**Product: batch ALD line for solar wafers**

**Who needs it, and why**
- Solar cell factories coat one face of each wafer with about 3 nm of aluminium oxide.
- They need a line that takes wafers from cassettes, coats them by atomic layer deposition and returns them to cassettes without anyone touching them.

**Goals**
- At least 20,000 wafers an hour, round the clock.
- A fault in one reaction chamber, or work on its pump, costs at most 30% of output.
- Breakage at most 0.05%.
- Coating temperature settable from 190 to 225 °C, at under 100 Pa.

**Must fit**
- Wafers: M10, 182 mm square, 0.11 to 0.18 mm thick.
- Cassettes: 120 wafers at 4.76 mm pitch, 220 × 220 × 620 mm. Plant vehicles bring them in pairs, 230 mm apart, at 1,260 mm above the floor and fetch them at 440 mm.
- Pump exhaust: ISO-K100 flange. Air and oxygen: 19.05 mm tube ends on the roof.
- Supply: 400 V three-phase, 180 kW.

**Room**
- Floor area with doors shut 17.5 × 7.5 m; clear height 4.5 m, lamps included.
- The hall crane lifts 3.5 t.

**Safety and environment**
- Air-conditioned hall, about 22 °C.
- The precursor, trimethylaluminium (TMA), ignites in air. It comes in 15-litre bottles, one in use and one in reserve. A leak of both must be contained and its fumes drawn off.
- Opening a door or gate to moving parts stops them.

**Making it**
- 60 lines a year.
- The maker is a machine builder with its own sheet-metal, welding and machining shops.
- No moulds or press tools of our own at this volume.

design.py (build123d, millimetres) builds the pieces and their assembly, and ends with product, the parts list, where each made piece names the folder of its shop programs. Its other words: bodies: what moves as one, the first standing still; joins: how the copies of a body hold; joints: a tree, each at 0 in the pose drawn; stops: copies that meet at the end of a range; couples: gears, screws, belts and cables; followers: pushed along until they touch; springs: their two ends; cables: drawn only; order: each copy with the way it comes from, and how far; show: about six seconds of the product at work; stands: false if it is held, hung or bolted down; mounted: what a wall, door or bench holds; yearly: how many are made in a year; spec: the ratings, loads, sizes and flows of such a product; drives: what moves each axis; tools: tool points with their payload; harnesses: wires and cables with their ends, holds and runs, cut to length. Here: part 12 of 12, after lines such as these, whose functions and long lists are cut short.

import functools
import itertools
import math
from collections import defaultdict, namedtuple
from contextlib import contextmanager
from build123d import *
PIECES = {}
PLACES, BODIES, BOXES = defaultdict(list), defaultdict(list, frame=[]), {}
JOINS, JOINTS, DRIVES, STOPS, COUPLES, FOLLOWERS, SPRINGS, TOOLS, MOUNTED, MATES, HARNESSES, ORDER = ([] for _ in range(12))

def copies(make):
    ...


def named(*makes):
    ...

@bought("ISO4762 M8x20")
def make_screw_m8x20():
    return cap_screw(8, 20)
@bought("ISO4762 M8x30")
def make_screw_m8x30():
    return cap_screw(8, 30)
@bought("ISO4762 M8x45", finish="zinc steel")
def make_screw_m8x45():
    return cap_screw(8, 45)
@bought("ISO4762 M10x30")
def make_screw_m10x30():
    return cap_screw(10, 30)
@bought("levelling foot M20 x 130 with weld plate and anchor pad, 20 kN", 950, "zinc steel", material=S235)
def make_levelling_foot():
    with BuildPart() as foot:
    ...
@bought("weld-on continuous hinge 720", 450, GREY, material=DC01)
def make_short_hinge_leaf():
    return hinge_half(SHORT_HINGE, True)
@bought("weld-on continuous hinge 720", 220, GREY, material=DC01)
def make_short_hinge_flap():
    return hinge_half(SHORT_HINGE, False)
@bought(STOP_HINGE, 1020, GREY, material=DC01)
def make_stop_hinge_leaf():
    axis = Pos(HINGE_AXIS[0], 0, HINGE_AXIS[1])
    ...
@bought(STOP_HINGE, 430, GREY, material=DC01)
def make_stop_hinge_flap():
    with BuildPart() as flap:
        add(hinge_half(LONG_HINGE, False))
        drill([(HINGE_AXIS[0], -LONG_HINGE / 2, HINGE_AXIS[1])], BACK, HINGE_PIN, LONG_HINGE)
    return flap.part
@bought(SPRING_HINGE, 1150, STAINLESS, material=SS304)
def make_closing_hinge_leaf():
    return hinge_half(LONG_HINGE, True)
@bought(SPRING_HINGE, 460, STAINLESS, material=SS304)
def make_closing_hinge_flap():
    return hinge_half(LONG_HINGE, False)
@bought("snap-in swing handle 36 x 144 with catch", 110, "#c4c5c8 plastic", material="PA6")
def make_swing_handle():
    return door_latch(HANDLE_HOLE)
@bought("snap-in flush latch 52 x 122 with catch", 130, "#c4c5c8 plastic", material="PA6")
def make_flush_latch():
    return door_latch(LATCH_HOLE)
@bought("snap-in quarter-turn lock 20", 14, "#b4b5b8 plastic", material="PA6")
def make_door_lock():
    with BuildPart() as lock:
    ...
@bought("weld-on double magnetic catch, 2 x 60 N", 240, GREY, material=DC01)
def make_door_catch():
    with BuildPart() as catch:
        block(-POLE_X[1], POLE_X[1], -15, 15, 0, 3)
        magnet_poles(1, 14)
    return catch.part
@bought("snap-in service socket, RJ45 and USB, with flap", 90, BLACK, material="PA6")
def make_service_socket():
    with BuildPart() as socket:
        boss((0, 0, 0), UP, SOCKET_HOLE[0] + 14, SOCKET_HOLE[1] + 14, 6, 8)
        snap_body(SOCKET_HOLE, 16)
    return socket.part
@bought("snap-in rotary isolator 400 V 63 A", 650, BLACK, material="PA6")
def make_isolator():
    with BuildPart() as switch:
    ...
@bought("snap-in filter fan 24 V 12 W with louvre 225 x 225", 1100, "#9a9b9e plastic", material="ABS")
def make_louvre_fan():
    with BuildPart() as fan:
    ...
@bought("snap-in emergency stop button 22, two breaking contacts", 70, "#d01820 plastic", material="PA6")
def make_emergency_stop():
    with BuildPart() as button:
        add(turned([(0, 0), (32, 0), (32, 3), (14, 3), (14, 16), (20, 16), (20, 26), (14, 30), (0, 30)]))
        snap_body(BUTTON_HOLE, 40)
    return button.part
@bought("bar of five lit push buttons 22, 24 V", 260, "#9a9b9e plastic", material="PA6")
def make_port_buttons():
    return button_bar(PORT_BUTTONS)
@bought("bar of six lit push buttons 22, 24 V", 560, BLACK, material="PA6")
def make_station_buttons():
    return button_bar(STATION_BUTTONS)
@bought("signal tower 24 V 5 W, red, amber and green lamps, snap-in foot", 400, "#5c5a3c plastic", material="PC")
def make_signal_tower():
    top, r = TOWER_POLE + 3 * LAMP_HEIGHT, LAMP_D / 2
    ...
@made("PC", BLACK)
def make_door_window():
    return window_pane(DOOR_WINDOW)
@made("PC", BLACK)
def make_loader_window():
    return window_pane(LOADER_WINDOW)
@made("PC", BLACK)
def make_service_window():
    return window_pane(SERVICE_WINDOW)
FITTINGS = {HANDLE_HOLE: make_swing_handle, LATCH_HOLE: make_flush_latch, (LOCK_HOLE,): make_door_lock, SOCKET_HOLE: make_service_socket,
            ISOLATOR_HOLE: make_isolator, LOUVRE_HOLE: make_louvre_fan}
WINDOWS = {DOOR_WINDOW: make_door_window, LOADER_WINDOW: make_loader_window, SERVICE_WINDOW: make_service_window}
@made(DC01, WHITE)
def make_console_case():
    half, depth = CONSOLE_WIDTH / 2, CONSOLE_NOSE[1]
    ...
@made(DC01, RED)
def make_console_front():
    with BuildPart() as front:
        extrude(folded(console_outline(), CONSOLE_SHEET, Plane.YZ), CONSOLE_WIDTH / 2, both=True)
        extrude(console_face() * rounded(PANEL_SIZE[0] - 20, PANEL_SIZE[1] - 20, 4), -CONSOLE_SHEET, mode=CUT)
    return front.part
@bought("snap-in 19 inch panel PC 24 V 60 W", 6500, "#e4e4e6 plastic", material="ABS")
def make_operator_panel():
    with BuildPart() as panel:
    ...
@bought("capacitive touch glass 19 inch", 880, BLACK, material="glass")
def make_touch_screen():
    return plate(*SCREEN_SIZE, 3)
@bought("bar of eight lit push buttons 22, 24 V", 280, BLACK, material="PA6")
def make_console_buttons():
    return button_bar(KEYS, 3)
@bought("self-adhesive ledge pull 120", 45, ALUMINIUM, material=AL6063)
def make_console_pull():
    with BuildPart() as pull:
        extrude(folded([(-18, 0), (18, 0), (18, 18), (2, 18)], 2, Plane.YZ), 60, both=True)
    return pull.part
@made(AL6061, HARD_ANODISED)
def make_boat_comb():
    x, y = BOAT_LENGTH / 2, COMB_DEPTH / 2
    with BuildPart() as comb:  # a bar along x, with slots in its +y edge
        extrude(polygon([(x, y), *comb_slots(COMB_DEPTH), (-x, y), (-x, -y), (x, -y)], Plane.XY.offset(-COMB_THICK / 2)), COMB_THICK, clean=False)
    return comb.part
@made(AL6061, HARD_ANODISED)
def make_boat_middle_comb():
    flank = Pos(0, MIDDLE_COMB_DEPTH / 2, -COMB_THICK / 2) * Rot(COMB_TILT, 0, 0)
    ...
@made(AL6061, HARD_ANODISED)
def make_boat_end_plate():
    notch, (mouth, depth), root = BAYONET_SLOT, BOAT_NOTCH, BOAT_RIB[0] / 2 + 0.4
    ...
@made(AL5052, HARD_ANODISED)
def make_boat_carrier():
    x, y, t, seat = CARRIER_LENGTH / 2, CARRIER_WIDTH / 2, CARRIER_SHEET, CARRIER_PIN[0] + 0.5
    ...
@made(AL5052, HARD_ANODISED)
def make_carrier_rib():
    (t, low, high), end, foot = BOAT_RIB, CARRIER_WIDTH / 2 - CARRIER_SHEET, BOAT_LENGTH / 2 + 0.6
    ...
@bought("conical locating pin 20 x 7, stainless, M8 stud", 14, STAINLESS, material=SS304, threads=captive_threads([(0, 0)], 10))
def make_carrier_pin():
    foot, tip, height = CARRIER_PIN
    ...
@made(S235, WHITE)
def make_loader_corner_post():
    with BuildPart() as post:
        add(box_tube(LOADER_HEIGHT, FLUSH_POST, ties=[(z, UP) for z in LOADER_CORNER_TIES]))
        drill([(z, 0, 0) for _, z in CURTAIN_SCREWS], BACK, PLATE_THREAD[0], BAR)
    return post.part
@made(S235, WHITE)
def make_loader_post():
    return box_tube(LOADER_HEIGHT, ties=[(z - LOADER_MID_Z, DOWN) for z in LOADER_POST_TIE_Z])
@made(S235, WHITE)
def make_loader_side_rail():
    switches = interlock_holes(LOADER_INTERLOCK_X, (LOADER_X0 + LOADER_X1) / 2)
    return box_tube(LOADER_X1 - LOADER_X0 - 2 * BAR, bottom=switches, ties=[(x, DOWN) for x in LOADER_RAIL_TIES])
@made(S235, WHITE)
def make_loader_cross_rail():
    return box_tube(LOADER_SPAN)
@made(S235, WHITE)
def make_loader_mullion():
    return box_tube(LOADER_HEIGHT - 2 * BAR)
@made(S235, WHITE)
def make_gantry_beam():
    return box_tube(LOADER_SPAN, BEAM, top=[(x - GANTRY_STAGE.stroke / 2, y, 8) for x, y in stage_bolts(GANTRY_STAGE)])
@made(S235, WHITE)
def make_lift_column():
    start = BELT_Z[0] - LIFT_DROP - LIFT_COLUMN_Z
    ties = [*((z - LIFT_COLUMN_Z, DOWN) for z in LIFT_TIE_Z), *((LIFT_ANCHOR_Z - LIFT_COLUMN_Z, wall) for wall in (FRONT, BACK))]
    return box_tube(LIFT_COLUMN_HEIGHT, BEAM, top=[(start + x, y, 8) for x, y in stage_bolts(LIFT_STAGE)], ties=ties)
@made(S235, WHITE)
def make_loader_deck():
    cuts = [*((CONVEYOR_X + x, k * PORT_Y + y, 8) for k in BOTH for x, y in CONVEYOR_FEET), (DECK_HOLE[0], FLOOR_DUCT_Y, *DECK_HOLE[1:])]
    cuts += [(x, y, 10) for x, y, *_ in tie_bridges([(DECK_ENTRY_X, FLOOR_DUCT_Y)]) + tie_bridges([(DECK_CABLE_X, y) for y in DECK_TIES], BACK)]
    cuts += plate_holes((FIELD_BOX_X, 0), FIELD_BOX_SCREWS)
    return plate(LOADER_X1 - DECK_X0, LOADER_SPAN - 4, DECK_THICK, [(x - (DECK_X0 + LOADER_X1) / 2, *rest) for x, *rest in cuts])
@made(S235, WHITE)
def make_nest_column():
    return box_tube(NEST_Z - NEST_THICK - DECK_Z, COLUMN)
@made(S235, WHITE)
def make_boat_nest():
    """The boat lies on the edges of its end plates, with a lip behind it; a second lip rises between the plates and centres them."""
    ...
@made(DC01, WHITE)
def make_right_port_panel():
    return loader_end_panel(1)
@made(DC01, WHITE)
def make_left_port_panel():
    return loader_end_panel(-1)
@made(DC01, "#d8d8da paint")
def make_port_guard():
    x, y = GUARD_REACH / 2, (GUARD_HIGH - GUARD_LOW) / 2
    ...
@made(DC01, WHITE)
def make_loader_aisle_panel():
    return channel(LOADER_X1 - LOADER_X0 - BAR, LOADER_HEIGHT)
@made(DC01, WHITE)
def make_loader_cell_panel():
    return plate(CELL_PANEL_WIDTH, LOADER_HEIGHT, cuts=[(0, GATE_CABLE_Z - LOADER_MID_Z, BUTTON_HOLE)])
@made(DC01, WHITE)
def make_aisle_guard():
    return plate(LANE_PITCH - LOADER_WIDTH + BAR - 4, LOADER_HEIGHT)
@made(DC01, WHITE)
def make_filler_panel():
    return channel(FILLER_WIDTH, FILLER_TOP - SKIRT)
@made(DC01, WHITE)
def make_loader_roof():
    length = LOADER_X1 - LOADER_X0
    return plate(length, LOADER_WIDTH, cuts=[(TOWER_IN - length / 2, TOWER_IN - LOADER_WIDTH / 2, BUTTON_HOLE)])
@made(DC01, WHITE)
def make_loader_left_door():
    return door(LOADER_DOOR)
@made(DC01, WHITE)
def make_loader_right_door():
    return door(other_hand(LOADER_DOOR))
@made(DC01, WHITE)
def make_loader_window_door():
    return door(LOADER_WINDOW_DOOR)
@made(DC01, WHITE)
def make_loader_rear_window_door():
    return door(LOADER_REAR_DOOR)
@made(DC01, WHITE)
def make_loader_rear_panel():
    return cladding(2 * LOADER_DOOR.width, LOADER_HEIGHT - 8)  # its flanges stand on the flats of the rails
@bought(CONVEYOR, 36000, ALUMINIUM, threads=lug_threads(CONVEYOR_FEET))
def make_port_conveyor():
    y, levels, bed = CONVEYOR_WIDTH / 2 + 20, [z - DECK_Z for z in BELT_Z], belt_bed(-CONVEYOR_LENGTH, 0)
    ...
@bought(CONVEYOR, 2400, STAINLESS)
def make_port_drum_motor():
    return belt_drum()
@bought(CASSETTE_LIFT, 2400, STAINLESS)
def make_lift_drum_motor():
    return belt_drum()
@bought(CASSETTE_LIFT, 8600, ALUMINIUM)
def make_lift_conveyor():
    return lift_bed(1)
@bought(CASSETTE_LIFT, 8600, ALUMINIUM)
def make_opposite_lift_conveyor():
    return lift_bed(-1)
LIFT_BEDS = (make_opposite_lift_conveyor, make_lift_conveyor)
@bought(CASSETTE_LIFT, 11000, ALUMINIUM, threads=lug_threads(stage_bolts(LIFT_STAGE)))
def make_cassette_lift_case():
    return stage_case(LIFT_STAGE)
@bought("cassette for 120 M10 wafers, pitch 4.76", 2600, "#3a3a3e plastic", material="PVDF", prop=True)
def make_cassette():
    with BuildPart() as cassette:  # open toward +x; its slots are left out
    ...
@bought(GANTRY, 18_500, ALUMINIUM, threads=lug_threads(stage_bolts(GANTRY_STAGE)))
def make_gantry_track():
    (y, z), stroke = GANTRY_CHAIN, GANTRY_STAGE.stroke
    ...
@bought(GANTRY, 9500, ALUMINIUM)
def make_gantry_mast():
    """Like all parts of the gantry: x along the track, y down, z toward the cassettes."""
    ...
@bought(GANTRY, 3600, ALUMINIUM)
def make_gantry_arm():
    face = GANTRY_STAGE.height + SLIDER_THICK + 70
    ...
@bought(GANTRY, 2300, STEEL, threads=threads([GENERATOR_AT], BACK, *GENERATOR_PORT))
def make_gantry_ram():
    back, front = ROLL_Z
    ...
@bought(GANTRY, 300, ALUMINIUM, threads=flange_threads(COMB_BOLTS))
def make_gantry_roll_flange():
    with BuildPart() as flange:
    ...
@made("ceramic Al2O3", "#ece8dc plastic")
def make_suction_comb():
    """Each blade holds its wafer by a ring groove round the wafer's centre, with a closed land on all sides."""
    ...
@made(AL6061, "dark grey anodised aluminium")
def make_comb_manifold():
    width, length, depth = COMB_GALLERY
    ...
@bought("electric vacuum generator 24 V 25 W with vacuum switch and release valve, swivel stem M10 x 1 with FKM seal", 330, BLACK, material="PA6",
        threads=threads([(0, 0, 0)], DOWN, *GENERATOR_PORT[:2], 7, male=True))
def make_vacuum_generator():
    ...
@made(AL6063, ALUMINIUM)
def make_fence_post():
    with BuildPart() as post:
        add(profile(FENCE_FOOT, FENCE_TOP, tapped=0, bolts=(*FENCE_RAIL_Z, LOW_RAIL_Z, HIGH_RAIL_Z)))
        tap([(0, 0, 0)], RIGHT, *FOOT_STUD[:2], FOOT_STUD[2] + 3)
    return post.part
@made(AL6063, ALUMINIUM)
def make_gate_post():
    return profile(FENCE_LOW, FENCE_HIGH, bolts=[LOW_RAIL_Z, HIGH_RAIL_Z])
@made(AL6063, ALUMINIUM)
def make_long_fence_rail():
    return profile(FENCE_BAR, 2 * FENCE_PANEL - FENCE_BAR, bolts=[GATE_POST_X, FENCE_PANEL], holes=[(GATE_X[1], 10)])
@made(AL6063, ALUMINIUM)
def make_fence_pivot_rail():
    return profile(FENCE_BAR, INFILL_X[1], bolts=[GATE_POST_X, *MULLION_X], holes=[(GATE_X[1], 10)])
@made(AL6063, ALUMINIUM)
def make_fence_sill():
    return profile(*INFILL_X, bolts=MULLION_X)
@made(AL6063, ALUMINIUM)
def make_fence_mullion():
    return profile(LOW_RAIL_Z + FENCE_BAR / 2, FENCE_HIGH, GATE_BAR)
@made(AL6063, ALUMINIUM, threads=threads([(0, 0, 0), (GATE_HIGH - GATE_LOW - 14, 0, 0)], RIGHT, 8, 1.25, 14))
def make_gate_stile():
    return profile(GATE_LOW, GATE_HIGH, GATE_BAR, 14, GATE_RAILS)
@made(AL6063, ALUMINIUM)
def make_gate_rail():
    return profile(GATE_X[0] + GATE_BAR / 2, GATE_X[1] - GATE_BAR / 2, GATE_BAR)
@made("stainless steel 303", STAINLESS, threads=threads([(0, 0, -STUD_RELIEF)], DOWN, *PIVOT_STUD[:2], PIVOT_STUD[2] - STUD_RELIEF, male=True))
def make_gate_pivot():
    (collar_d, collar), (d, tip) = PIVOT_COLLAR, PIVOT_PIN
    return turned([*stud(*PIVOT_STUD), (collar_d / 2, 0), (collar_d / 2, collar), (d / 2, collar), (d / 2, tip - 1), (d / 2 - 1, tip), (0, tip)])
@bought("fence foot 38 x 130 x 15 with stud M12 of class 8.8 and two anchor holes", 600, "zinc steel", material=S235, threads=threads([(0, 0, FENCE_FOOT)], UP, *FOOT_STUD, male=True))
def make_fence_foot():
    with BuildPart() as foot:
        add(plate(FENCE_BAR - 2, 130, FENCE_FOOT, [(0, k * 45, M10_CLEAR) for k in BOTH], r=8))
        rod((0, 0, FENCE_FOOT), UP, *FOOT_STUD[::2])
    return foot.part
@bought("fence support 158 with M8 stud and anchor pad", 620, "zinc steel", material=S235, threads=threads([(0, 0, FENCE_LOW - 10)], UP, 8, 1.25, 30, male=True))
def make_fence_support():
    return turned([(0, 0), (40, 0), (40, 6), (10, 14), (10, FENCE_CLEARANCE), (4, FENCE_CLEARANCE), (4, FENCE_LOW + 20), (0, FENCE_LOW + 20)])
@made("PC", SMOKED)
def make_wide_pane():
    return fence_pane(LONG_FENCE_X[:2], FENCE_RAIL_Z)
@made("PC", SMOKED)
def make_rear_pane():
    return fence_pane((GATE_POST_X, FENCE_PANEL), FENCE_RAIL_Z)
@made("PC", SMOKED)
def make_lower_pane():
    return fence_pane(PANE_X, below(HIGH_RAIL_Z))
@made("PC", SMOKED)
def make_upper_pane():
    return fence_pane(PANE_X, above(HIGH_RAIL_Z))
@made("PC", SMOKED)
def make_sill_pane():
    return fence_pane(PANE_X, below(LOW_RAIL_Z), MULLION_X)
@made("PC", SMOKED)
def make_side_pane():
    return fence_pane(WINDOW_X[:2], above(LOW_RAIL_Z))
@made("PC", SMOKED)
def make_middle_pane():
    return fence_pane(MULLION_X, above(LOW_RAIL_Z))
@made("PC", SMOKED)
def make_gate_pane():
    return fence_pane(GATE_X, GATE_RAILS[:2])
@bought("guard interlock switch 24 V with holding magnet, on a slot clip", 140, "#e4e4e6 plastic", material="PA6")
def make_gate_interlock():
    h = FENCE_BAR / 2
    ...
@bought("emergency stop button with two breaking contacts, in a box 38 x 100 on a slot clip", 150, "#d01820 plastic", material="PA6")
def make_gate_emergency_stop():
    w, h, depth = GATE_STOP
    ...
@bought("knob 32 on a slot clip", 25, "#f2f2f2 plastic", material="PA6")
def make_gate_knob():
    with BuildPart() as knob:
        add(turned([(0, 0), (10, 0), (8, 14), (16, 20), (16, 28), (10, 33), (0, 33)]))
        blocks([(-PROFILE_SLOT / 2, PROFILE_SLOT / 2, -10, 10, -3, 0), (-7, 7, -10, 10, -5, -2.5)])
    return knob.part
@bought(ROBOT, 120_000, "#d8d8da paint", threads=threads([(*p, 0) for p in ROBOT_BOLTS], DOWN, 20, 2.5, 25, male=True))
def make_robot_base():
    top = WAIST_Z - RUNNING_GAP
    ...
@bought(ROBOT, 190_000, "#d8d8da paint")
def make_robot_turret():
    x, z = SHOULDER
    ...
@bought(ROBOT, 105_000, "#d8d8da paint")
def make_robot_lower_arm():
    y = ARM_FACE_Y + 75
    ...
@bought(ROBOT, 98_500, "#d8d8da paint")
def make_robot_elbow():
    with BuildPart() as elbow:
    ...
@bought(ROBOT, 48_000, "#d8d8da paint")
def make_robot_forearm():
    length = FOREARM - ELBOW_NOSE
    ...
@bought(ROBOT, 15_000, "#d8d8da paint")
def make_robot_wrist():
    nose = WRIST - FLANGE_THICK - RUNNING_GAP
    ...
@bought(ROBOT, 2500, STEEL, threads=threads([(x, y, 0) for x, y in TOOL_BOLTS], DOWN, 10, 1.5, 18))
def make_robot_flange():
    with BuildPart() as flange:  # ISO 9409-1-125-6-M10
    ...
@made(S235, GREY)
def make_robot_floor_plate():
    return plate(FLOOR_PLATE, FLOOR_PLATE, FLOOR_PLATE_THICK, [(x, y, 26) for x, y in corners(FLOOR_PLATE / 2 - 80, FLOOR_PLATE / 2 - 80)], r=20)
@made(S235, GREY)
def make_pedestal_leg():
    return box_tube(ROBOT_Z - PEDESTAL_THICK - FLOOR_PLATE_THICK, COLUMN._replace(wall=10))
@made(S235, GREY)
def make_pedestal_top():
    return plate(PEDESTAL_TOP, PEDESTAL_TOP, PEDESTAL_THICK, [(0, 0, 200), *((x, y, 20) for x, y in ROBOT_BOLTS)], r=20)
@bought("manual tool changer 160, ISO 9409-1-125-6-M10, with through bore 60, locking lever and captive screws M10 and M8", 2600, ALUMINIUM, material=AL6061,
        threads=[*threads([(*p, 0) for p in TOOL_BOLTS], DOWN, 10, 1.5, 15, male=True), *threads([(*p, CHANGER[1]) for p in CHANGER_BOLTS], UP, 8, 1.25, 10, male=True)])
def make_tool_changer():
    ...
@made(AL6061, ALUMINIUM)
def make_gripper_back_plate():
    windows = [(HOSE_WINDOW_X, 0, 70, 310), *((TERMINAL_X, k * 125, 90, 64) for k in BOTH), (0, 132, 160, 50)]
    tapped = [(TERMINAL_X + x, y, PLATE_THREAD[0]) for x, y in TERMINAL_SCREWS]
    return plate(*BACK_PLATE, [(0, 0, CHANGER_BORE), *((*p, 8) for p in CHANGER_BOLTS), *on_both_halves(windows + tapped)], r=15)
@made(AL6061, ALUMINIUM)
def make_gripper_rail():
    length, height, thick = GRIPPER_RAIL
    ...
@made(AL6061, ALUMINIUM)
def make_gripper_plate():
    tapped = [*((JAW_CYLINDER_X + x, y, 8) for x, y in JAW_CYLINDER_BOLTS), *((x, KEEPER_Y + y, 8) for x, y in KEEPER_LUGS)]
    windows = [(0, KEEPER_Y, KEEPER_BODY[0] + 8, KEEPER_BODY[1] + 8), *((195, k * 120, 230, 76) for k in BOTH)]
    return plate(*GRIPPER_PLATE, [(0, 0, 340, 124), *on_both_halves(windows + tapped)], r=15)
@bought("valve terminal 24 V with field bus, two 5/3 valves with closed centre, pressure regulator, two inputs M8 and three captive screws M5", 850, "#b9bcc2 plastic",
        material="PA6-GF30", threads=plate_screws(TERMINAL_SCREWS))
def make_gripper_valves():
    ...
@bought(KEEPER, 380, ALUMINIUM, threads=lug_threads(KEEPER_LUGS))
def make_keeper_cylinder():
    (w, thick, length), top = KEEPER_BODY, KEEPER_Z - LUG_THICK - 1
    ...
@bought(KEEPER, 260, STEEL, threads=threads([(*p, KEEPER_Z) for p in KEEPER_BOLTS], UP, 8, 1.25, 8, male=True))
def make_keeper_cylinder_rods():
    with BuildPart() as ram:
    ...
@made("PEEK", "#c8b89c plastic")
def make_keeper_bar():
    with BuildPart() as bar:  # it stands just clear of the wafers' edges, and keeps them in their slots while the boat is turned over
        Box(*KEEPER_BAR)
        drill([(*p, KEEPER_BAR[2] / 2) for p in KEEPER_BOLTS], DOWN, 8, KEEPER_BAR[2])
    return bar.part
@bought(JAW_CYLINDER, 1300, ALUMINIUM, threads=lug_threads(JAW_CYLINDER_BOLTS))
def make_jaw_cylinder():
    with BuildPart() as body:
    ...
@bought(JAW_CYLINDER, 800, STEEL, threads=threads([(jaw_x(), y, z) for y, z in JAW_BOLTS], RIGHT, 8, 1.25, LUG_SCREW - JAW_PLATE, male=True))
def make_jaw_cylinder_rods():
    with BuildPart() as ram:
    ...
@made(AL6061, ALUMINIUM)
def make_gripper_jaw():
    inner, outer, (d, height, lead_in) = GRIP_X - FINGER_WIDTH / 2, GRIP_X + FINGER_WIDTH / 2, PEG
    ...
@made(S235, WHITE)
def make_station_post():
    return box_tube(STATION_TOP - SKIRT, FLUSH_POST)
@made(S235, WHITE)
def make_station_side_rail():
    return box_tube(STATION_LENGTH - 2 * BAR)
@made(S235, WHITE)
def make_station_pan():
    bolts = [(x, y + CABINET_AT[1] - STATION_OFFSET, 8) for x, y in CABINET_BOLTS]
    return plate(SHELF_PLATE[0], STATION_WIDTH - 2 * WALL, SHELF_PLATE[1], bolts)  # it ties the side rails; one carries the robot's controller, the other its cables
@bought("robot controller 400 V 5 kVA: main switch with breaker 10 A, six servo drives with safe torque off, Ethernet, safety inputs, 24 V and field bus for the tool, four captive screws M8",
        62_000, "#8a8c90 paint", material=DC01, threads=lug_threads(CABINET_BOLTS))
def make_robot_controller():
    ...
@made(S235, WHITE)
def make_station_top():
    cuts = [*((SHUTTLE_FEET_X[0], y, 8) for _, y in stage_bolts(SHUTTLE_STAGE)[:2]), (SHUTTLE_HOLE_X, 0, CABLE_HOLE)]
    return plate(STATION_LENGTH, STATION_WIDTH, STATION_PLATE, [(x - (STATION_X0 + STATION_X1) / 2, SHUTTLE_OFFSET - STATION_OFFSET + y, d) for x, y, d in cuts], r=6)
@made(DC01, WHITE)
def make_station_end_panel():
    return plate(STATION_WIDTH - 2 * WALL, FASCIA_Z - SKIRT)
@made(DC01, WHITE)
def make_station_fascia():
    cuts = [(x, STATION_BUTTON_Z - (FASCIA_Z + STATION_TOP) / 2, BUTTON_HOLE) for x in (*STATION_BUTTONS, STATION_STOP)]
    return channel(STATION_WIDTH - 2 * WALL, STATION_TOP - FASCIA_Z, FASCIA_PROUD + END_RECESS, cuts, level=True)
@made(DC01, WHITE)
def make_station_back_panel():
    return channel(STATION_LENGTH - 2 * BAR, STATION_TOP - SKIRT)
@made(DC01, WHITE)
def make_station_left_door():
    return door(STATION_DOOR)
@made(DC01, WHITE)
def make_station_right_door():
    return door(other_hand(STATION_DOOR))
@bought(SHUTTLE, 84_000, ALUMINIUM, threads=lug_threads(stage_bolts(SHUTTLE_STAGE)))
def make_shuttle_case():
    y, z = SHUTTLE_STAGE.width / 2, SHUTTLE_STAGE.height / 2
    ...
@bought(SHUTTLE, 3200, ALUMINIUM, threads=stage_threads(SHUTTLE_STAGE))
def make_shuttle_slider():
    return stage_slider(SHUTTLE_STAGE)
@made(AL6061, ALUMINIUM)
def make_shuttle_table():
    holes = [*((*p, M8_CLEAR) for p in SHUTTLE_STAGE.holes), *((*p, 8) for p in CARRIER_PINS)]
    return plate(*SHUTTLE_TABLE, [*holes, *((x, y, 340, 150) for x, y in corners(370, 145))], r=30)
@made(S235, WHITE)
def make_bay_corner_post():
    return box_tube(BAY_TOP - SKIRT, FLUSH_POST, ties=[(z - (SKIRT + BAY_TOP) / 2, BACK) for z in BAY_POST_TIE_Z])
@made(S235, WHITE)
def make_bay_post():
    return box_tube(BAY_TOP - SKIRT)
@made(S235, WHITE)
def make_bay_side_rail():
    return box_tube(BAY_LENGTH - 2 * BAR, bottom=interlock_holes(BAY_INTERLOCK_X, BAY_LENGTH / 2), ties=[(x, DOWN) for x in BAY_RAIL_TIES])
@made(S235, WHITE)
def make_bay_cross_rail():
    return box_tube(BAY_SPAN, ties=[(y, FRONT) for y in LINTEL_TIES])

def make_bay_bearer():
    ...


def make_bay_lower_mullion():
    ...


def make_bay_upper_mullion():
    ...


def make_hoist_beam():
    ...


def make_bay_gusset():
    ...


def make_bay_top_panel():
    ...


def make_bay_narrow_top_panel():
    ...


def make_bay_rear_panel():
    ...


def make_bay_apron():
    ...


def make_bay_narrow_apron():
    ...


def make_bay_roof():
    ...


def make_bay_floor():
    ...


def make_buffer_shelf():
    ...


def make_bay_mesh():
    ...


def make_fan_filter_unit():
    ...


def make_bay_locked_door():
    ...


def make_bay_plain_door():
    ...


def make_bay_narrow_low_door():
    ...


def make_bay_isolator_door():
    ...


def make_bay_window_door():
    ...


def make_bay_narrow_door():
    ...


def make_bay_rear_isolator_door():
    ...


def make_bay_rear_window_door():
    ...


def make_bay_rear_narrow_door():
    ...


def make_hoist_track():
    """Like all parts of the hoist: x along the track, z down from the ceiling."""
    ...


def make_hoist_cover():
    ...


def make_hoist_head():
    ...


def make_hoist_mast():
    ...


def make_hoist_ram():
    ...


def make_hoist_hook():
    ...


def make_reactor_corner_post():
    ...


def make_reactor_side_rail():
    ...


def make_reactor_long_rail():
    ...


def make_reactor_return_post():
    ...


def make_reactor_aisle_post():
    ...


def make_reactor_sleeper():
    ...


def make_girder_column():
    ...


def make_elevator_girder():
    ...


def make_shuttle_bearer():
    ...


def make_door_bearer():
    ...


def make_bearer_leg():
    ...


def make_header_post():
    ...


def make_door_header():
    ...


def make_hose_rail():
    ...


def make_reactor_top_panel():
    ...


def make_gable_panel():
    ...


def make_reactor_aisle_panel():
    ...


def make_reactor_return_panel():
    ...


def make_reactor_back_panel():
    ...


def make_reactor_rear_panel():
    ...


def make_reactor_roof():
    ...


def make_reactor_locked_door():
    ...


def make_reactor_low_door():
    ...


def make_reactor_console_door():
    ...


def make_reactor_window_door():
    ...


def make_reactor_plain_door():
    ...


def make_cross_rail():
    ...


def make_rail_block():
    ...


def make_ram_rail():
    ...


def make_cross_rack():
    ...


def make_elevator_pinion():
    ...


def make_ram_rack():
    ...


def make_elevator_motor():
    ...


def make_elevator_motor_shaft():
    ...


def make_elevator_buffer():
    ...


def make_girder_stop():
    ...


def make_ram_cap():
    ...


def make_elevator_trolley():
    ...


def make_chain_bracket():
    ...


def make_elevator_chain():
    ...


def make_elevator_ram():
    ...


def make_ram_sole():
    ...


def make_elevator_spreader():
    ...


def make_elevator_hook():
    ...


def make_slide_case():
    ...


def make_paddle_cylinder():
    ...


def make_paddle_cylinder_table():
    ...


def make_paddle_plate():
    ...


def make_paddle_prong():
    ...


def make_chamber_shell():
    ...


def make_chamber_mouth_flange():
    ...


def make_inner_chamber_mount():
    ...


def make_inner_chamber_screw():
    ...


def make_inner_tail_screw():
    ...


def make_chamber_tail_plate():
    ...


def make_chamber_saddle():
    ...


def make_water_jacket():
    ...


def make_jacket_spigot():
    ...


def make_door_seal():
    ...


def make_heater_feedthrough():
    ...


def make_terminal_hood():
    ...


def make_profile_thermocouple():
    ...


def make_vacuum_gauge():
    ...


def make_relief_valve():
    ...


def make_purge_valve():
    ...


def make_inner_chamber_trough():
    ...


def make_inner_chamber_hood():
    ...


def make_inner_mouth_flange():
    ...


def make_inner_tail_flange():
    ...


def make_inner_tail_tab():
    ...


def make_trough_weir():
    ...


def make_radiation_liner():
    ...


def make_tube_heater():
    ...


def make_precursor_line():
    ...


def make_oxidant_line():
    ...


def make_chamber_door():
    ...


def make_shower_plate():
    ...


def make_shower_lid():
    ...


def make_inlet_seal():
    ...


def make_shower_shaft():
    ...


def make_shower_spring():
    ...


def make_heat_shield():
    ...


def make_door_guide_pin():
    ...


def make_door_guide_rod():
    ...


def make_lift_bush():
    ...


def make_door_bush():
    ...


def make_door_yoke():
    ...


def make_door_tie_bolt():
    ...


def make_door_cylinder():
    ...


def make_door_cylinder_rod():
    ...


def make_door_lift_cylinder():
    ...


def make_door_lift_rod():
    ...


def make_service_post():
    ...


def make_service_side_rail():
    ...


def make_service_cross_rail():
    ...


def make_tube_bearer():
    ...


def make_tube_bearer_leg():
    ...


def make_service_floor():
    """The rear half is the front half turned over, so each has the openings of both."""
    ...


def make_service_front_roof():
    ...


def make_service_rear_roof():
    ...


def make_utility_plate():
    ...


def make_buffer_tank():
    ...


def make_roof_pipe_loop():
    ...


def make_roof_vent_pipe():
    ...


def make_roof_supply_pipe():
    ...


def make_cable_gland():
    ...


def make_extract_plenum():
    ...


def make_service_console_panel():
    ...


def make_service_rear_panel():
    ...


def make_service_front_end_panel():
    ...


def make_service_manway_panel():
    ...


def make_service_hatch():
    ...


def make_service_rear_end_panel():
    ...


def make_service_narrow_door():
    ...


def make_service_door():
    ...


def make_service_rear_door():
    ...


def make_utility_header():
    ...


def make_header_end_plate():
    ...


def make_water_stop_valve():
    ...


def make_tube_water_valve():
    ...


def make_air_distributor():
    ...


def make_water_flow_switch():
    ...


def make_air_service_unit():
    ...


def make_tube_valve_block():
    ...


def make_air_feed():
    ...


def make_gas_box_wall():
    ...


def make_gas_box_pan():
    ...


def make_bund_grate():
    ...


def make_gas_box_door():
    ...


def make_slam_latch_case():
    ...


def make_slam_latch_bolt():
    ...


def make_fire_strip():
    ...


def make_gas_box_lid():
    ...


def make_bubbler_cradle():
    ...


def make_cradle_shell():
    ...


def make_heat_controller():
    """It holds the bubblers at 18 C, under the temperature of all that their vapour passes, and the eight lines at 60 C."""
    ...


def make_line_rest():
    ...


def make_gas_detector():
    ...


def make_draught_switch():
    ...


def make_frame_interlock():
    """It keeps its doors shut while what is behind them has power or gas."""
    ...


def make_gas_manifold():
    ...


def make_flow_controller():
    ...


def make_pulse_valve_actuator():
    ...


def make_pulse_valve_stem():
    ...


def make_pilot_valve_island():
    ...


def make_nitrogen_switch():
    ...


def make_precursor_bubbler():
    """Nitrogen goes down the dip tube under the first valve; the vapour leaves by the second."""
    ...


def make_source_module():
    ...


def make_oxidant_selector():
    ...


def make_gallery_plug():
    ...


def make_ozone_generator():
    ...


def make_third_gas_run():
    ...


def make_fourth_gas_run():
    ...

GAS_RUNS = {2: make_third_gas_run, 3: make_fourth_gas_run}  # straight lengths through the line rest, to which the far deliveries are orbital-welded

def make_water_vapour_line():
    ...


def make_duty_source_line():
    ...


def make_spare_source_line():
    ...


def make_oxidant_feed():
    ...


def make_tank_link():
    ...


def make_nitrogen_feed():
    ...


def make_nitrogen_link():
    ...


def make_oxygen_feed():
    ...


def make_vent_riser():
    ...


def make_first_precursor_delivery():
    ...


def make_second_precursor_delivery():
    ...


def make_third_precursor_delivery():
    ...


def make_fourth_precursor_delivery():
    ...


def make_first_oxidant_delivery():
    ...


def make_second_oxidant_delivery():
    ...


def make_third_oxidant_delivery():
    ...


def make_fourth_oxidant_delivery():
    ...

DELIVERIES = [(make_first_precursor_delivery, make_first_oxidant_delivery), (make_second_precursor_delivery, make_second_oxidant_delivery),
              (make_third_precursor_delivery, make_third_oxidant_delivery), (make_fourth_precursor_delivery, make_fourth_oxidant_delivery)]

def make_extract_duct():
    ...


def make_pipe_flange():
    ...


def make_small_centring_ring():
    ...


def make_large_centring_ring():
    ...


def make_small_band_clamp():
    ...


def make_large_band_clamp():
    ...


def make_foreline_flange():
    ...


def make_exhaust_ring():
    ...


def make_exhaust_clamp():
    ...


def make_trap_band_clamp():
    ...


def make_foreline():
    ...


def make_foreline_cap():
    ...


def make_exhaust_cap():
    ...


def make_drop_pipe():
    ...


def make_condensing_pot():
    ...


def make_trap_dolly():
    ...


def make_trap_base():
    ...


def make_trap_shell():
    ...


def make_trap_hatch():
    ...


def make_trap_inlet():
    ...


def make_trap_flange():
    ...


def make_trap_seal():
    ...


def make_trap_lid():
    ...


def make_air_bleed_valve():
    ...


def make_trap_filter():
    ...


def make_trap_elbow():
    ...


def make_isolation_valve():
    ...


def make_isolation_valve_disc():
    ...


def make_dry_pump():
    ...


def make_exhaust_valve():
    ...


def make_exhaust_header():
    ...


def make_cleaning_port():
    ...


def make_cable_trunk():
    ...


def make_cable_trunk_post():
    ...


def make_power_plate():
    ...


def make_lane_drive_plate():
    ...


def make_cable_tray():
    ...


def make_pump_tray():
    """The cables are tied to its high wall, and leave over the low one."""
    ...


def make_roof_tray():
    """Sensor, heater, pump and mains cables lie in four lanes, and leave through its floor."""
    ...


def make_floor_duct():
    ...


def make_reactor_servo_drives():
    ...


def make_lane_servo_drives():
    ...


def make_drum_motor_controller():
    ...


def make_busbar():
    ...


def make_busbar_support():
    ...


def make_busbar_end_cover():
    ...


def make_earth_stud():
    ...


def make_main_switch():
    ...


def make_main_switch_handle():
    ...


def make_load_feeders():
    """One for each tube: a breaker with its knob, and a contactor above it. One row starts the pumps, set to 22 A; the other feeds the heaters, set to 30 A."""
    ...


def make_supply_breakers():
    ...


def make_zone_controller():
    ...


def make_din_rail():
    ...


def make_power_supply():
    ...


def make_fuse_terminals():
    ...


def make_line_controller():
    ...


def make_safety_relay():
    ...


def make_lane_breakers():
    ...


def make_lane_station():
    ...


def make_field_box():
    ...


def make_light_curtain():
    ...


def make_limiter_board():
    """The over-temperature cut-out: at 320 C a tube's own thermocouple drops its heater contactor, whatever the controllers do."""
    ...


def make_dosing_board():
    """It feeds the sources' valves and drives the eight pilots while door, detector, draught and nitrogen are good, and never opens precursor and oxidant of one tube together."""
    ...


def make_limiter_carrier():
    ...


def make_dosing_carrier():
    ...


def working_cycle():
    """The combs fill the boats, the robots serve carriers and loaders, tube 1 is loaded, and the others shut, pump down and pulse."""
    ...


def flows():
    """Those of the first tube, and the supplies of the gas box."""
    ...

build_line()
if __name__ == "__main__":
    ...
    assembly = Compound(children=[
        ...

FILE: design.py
        *copies(make_bay_bearer),  # Bay bearer
        *copies(make_bay_lower_mullion),  # Bay lower mullion
        *copies(make_bay_upper_mullion),  # Bay upper mullion
        *copies(make_hoist_beam),  # Hoist beam
        *copies(make_bay_gusset),  # Bay gusset
        *copies(make_bay_top_panel),  # Bay top panel
        *copies(make_bay_narrow_top_panel),  # Bay narrow top panel
        *copies(make_bay_rear_panel),  # Bay rear panel
        *copies(make_bay_apron),  # Bay apron
        *copies(make_bay_narrow_apron),  # Bay narrow apron
        *copies(make_bay_roof),  # Bay roof
        *copies(make_bay_floor),  # Bay floor
        *copies(make_buffer_shelf),  # Buffer shelf
        *copies(make_bay_mesh),  # Bay mesh
        *copies(make_fan_filter_unit),  # Fan filter unit
        *copies(make_bay_locked_door),  # Bay locked door
        *copies(make_bay_plain_door),  # Bay plain door
        *copies(make_bay_narrow_low_door),  # Bay narrow low door
        *copies(make_bay_isolator_door),  # Bay isolator door
        *copies(make_bay_window_door),  # Bay window door
        *copies(make_bay_narrow_door),  # Bay narrow door
        *copies(make_bay_rear_isolator_door),  # Bay rear isolator door
        *copies(make_bay_rear_window_door),  # Bay rear window door
        *copies(make_bay_rear_narrow_door),  # Bay rear narrow door
        *copies(make_hoist_track),  # Hoist track
        *copies(make_hoist_mast),  # Hoist mast
        *copies(make_hoist_ram),  # Hoist ram
        *copies(make_hoist_cover),  # Hoist cover
        *copies(make_hoist_head),  # Hoist head
        *copies(make_hoist_hook),  # Hoist hook
        *copies(make_reactor_corner_post),  # Reactor corner post
        *copies(make_reactor_side_rail),  # Reactor side rail
        *copies(make_reactor_long_rail),  # Reactor long rail
        *copies(make_reactor_return_post),  # Reactor return post
        *copies(make_reactor_aisle_post),  # Reactor aisle post
        *copies(make_reactor_sleeper),  # Reactor sleeper
        *copies(make_girder_column),  # Girder column
        *copies(make_elevator_girder),  # Elevator girder
        *copies(make_shuttle_bearer),  # Shuttle bearer
        *copies(make_door_bearer),  # Door bearer
        *copies(make_bearer_leg),  # Bearer leg
        *copies(make_header_post),  # Header post
        *copies(make_door_header),  # Door header
        *copies(make_hose_rail),  # Hose rail
        *copies(make_reactor_top_panel),  # Reactor top panel
        *copies(make_gable_panel),  # Gable panel
        *copies(make_reactor_aisle_panel),  # Reactor aisle panel
        *copies(make_reactor_return_panel),  # Reactor return panel
        *copies(make_reactor_back_panel),  # Reactor back panel
        *copies(make_reactor_rear_panel),  # Reactor rear panel
        *copies(make_reactor_roof),  # Reactor roof
        *copies(make_reactor_locked_door),  # Reactor locked door
        *copies(make_reactor_low_door),  # Reactor low door
        *copies(make_reactor_console_door),  # Reactor console door
        *copies(make_reactor_window_door),  # Reactor window door
        *copies(make_reactor_plain_door),  # Reactor plain door
        *copies(make_cross_rail),  # Cross rail
        *copies(make_rail_block),  # Rail block
        *copies(make_ram_rail),  # Ram rail
        *copies(make_cross_rack),  # Cross rack
        *copies(make_elevator_pinion),  # Elevator pinion
        *copies(make_ram_rack),  # Ram rack
        *copies(make_elevator_motor),  # Elevator motor
        *copies(make_elevator_motor_shaft),  # Elevator motor shaft
        *copies(make_elevator_buffer),  # Elevator buffer
        *copies(make_girder_stop),  # Girder stop
        *copies(make_ram_cap),  # Ram cap
        *copies(make_elevator_trolley),  # Elevator trolley
        *copies(make_chain_bracket),  # Chain bracket
        *copies(make_elevator_chain),  # Elevator chain
        *copies(make_elevator_ram),  # Elevator ram
        *copies(make_ram_sole),  # Ram sole
        *copies(make_elevator_spreader),  # Elevator spreader
        *copies(make_elevator_hook),  # Elevator hook
        *copies(make_slide_case),  # Slide case
        *copies(make_paddle_cylinder),  # Paddle cylinder
        *copies(make_paddle_cylinder_table),  # Paddle cylinder table
        *copies(make_paddle_plate),  # Paddle plate
        *copies(make_paddle_prong),  # Paddle prong
        *copies(make_chamber_shell),  # Chamber shell
        *copies(make_chamber_mouth_flange),  # Chamber mouth flange
        *copies(make_inner_chamber_mount),  # Inner chamber mount
        *copies(make_inner_chamber_screw),  # Inner chamber screw
        *copies(make_inner_tail_screw),  # Inner tail screw
        *copies(make_chamber_tail_plate),  # Chamber tail plate
        *copies(make_chamber_saddle),  # Chamber saddle
        *copies(make_water_jacket),  # Water jacket
        *copies(make_jacket_spigot),  # Jacket spigot
        *copies(make_door_seal),  # Door seal
        *copies(make_heater_feedthrough),  # Heater feedthrough
        *copies(make_terminal_hood),  # Terminal hood
        *copies(make_profile_thermocouple),  # Profile thermocouple
        *copies(make_vacuum_gauge),  # Vacuum gauge
        *copies(make_relief_valve),  # Relief valve
        *copies(make_purge_valve),  # Purge valve
        *copies(make_inner_chamber_trough),  # Inner chamber trough
        *copies(make_inner_chamber_hood),  # Inner chamber hood
        *copies(make_inner_mouth_flange),  # Inner mouth flange
        *copies(make_inner_tail_flange),  # Inner tail flange
        *copies(make_inner_tail_tab),  # Inner tail tab
        *copies(make_trough_weir),  # Trough weir
        *copies(make_radiation_liner),  # Radiation liner
        *copies(make_tube_heater),  # Tube heater
        *copies(make_precursor_line),  # Precursor line
        *copies(make_oxidant_line),  # Oxidant line
        *copies(make_chamber_door),  # Chamber door
        *copies(make_shower_plate),  # Shower plate
        *copies(make_shower_lid),  # Shower lid
        *copies(make_inlet_seal),  # Inlet seal
        *copies(make_shower_shaft),  # Shower shaft
        *copies(make_shower_spring),  # Shower spring
        *copies(make_heat_shield),  # Heat shield
        *copies(make_door_guide_pin),  # Door guide pin
        *copies(make_door_guide_rod),  # Door guide rod
        *copies(make_lift_bush),  # Lift bush
        *copies(make_door_bush),  # Door bush
        *copies(make_door_yoke),  # Door yoke
        *copies(make_door_tie_bolt),  # Door tie bolt
        *copies(make_door_cylinder),  # Door cylinder
        *copies(make_door_cylinder_rod),  # Door cylinder rod
        *copies(make_door_lift_cylinder),  # Door lift cylinder
        *copies(make_door_lift_rod),  # Door lift rod
        *copies(make_service_post),  # Service post
        *copies(make_service_side_rail),  # Service side rail
        *copies(make_service_cross_rail),  # Service cross rail
        *copies(make_tube_bearer),  # Tube bearer
        *copies(make_tube_bearer_leg),  # Tube bearer leg
        *copies(make_service_floor),  # Service floor
        *copies(make_service_front_roof),  # Service front roof
        *copies(make_service_rear_roof),  # Service rear roof
        *copies(make_utility_plate),  # Utility plate
        *copies(make_buffer_tank),  # Buffer tank
        *copies(make_roof_pipe_loop),  # Roof pipe loop
        *copies(make_roof_vent_pipe),  # Roof vent pipe
        *copies(make_roof_supply_pipe),  # Roof supply pipe
        *copies(make_cable_gland),  # Cable gland
        *copies(make_extract_plenum),  # Extract plenum
        *copies(make_service_console_panel),  # Service console panel
        *copies(make_service_rear_panel),  # Service rear panel
        *copies(make_service_front_end_panel),  # Service front end panel
        *copies(make_service_manway_panel),  # Service manway panel
        *copies(make_service_hatch),  # Service hatch
        *copies(make_service_rear_end_panel),  # Service rear end panel
        *copies(make_service_narrow_door),  # Service narrow door
        *copies(make_service_door),  # Service door
        *copies(make_service_rear_door),  # Service rear door
        *copies(make_utility_header),  # Utility header
        *copies(make_header_end_plate),  # Header end plate
        *copies(make_water_stop_valve),  # Water stop valve
        *copies(make_tube_water_valve),  # Tube water valve
        *copies(make_air_distributor),  # Air distributor
        *copies(make_water_flow_switch),  # Water flow switch
        *copies(make_air_service_unit),  # Air service unit
        *copies(make_tube_valve_block),  # Tube valve block
        *copies(make_air_feed),  # Air feed
        *copies(make_gas_box_wall),  # Gas box wall
        *copies(make_gas_box_pan),  # Gas box pan
        *copies(make_bund_grate),  # Bund grate
        *copies(make_gas_box_door),  # Gas box door
        *copies(make_slam_latch_case),  # Slam latch case
        *copies(make_slam_latch_bolt),  # Slam latch bolt
        *copies(make_fire_strip),  # Fire strip
        *copies(make_gas_box_lid),  # Gas box lid
        *copies(make_bubbler_cradle),  # Bubbler cradle
        *copies(make_cradle_shell),  # Cradle shell
        *copies(make_heat_controller),  # Heat controller
        *copies(make_line_rest),  # Line rest
        *copies(make_gas_detector),  # Gas detector
        *copies(make_draught_switch),  # Draught switch
        *copies(make_gas_manifold),  # Gas manifold
        *copies(make_flow_controller),  # Flow controller
        *copies(make_pulse_valve_actuator),  # Pulse valve actuator
        *copies(make_pulse_valve_stem),  # Pulse valve stem
        *copies(make_pilot_valve_island),  # Pilot valve island
        *copies(make_nitrogen_switch),  # Nitrogen switch
        *copies(make_precursor_bubbler),  # Precursor bubbler
        *copies(make_source_module),  # Source module
        *copies(make_oxidant_selector),  # Oxidant selector
        *copies(make_gallery_plug),  # Gallery plug
        *copies(make_ozone_generator),  # Ozone generator
        *copies(make_third_gas_run),  # Third gas run
        *copies(make_fourth_gas_run),  # Fourth gas run
        *copies(make_water_vapour_line),  # Water vapour line
        *copies(make_duty_source_line),  # Duty source line
        *copies(make_spare_source_line),  # Spare source line
        *copies(make_oxidant_feed),  # Oxidant feed
        *copies(make_tank_link),  # Tank link
        *copies(make_nitrogen_feed),  # Nitrogen feed
        *copies(make_nitrogen_link),  # Nitrogen link
        *copies(make_oxygen_feed),  # Oxygen feed
        *copies(make_vent_riser),  # Vent riser
        *copies(make_first_precursor_delivery),  # First precursor delivery
        *copies(make_second_precursor_delivery),  # Second precursor delivery
        *copies(make_third_precursor_delivery),  # Third precursor delivery
        *copies(make_fourth_precursor_delivery),  # Fourth precursor delivery
        *copies(make_first_oxidant_delivery),  # First oxidant delivery
        *copies(make_second_oxidant_delivery),  # Second oxidant delivery
        *copies(make_third_oxidant_delivery),  # Third oxidant delivery
        *copies(make_fourth_oxidant_delivery),  # Fourth oxidant delivery
        *copies(make_extract_duct),  # Extract duct
        *copies(make_pipe_flange),  # Pipe flange
        *copies(make_small_centring_ring),  # Small centring ring
        *copies(make_large_centring_ring),  # Large centring ring
        *copies(make_small_band_clamp),  # Small band clamp
        *copies(make_large_band_clamp),  # Large band clamp
        *copies(make_foreline_flange),  # Foreline flange
        *copies(make_exhaust_ring),  # Exhaust ring
        *copies(make_exhaust_clamp),  # Exhaust clamp
        *copies(make_trap_band_clamp),  # Trap band clamp
        *copies(make_foreline),  # Foreline
        *copies(make_foreline_cap),  # Foreline cap
        *copies(make_exhaust_cap),  # Exhaust cap
        *copies(make_drop_pipe),  # Drop pipe
        *copies(make_condensing_pot),  # Condensing pot
        *copies(make_trap_dolly),  # Trap dolly
        *copies(make_trap_base),  # Trap base
        *copies(make_trap_shell),  # Trap shell
        *copies(make_trap_hatch),  # Trap hatch
        *copies(make_trap_inlet),  # Trap inlet
        *copies(make_trap_flange),  # Trap flange
        *copies(make_trap_seal),  # Trap seal
        *copies(make_trap_lid),  # Trap lid
        *copies(make_air_bleed_valve),  # Air bleed valve
        *copies(make_trap_filter),  # Trap filter
        *copies(make_trap_elbow),  # Trap elbow
        *copies(make_isolation_valve),  # Isolation valve
        *copies(make_isolation_valve_disc),  # Isolation valve disc
        *copies(make_dry_pump),  # Dry pump
        *copies(make_exhaust_valve),  # Exhaust valve
        *copies(make_exhaust_header),  # Exhaust header
        *copies(make_cleaning_port),  # Cleaning port
        *copies(make_cable_trunk),  # Cable trunk
        *copies(make_cable_trunk_post),  # Cable trunk post
        *copies(make_power_plate),  # Power plate
        *copies(make_lane_drive_plate),  # Lane drive plate
        *copies(make_cable_tray),  # Cable tray
        *copies(make_pump_tray),  # Pump tray
        *copies(make_roof_tray),  # Roof tray
        *copies(make_floor_duct),  # Floor duct
        *copies(make_reactor_servo_drives),  # Reactor servo drives
        *copies(make_lane_servo_drives),  # Lane servo drives
        *copies(make_drum_motor_controller),  # Drum motor controller
        *copies(make_busbar),  # Busbar
        *copies(make_busbar_support),  # Busbar support
        *copies(make_busbar_end_cover),  # Busbar end cover
        *copies(make_earth_stud),  # Earth stud
        *copies(make_main_switch),  # Main switch
        *copies(make_main_switch_handle),  # Main switch handle
        *copies(make_load_feeders),  # Load feeders
        *copies(make_supply_breakers),  # Supply breakers
        *copies(make_zone_controller),  # Zone controller
        *copies(make_din_rail),  # Din rail
        *copies(make_power_supply),  # Power supply
        *copies(make_fuse_terminals),  # Fuse terminals
        *copies(make_line_controller),  # Line controller
        *copies(make_safety_relay),  # Safety relay
        *copies(make_lane_breakers),  # Lane breakers
        *copies(make_lane_station),  # Lane station
        *copies(make_field_box),  # Field box
        *copies(make_light_curtain),  # Light curtain
        *copies(make_frame_interlock),  # Frame interlock
        *copies(make_limiter_board),  # Limiter board
        *copies(make_dosing_board),  # Dosing board
        *copies(make_limiter_carrier),  # Limiter carrier
        *copies(make_dosing_carrier),  # Dosing carrier
    ])

product = {
    "name": "Batch ALD line for solar wafers",
    "yearly": 60,
    "pieces": PIECES,
    "bodies": BODIES,
    "joins": JOINS,
    "joints": JOINTS,
    "stops": STOPS,
    "couples": COUPLES,
    "followers": FOLLOWERS,
    "springs": SPRINGS,
    "drives": DRIVES,
    "tools": TOOLS,
    "stands": False,
    "mounted": MOUNTED,  # cabinet feet, fence feet and robot plates are anchored to the floor
    # Mains 400 V, three phases and earth, come through the roof glands to the 250 A main switch and the busbars. These feed
    #   12 zone heaters of 6 kW, by the limiter's contactors and solid-state relays; 4 dry pumps of 11 kW, by motor starters;
    #   by 16 A breakers the ozone generator, the reactor's servo drives and the 24 V supply; by 20 A and its isolator each lane with its own drives and supply.
    # The heat controller, 1.3 kW, lies on the ozone generator's feed; at 48 V it serves the 3 bubblers' cradles and the 8 lines' heating cables.
    # Each lane draws 15 A: 6 for its drives, 1 for its 24 V supply, 7.5 for the controller of its robot (5 kVA), which stands in the boat station.
    #   The lane's station stops the robot on two channels. Motor, encoder and tool bus cables and 6 bar air enter the robot's base, and its own loom
    #   takes them on to the six motors and the flange. On the gripper 2 valve terminals, 24 V 0.4 A, work the 2 jaws and 2 keepers and read their switches.
    # 12 emergency stops, the door and gate interlocks and 2 light curtains act through the safety relay and the lane stations.
    # 24 V from the dosing board feeds the 8 pilots, the 3 source modules and the oxidant selector; all shut without it.
    # Air 6 bar, nitrogen 2 bar and oxygen 3 bar come in by the roof pipes, cooling water 4 bar by the stop valves on the headers.
    "cables": [],
    "harnesses": HARNESSES,
    "order": ORDER,
    "show": working_cycle(),
    "spec": {
        "grams": 20_000_000,
        "size": [15_900, 6700, 4060],
        "volts": 400,
        "watts": 150_000,
        "mbar": 0.35,
        "range_c": [170, 250],
        "hot": dict.fromkeys(named(make_tube_heater), 640),  # the sheaths, at the full 18 kW; the inner chamber stays at 300 or less
        "vacuum": named(make_chamber_shell, make_chamber_mouth_flange, make_chamber_tail_plate, make_chamber_door, make_foreline, make_trap_shell, make_trap_lid),
        "wetted": named(make_precursor_line, make_oxidant_line, make_shower_plate, make_shower_lid, make_inner_chamber_trough, make_inner_chamber_hood, make_inner_mouth_flange,
                        make_inner_tail_flange, make_gas_manifold, make_duty_source_line, make_spare_source_line, make_water_vapour_line, make_oxidant_feed,
                        *GAS_RUNS.values(), *sum(DELIVERIES, ())),
        "meets": ["TMA", "O3", "H2O", "N2"],
        "mates": MATES,
        "flows": flows(),
    },
}
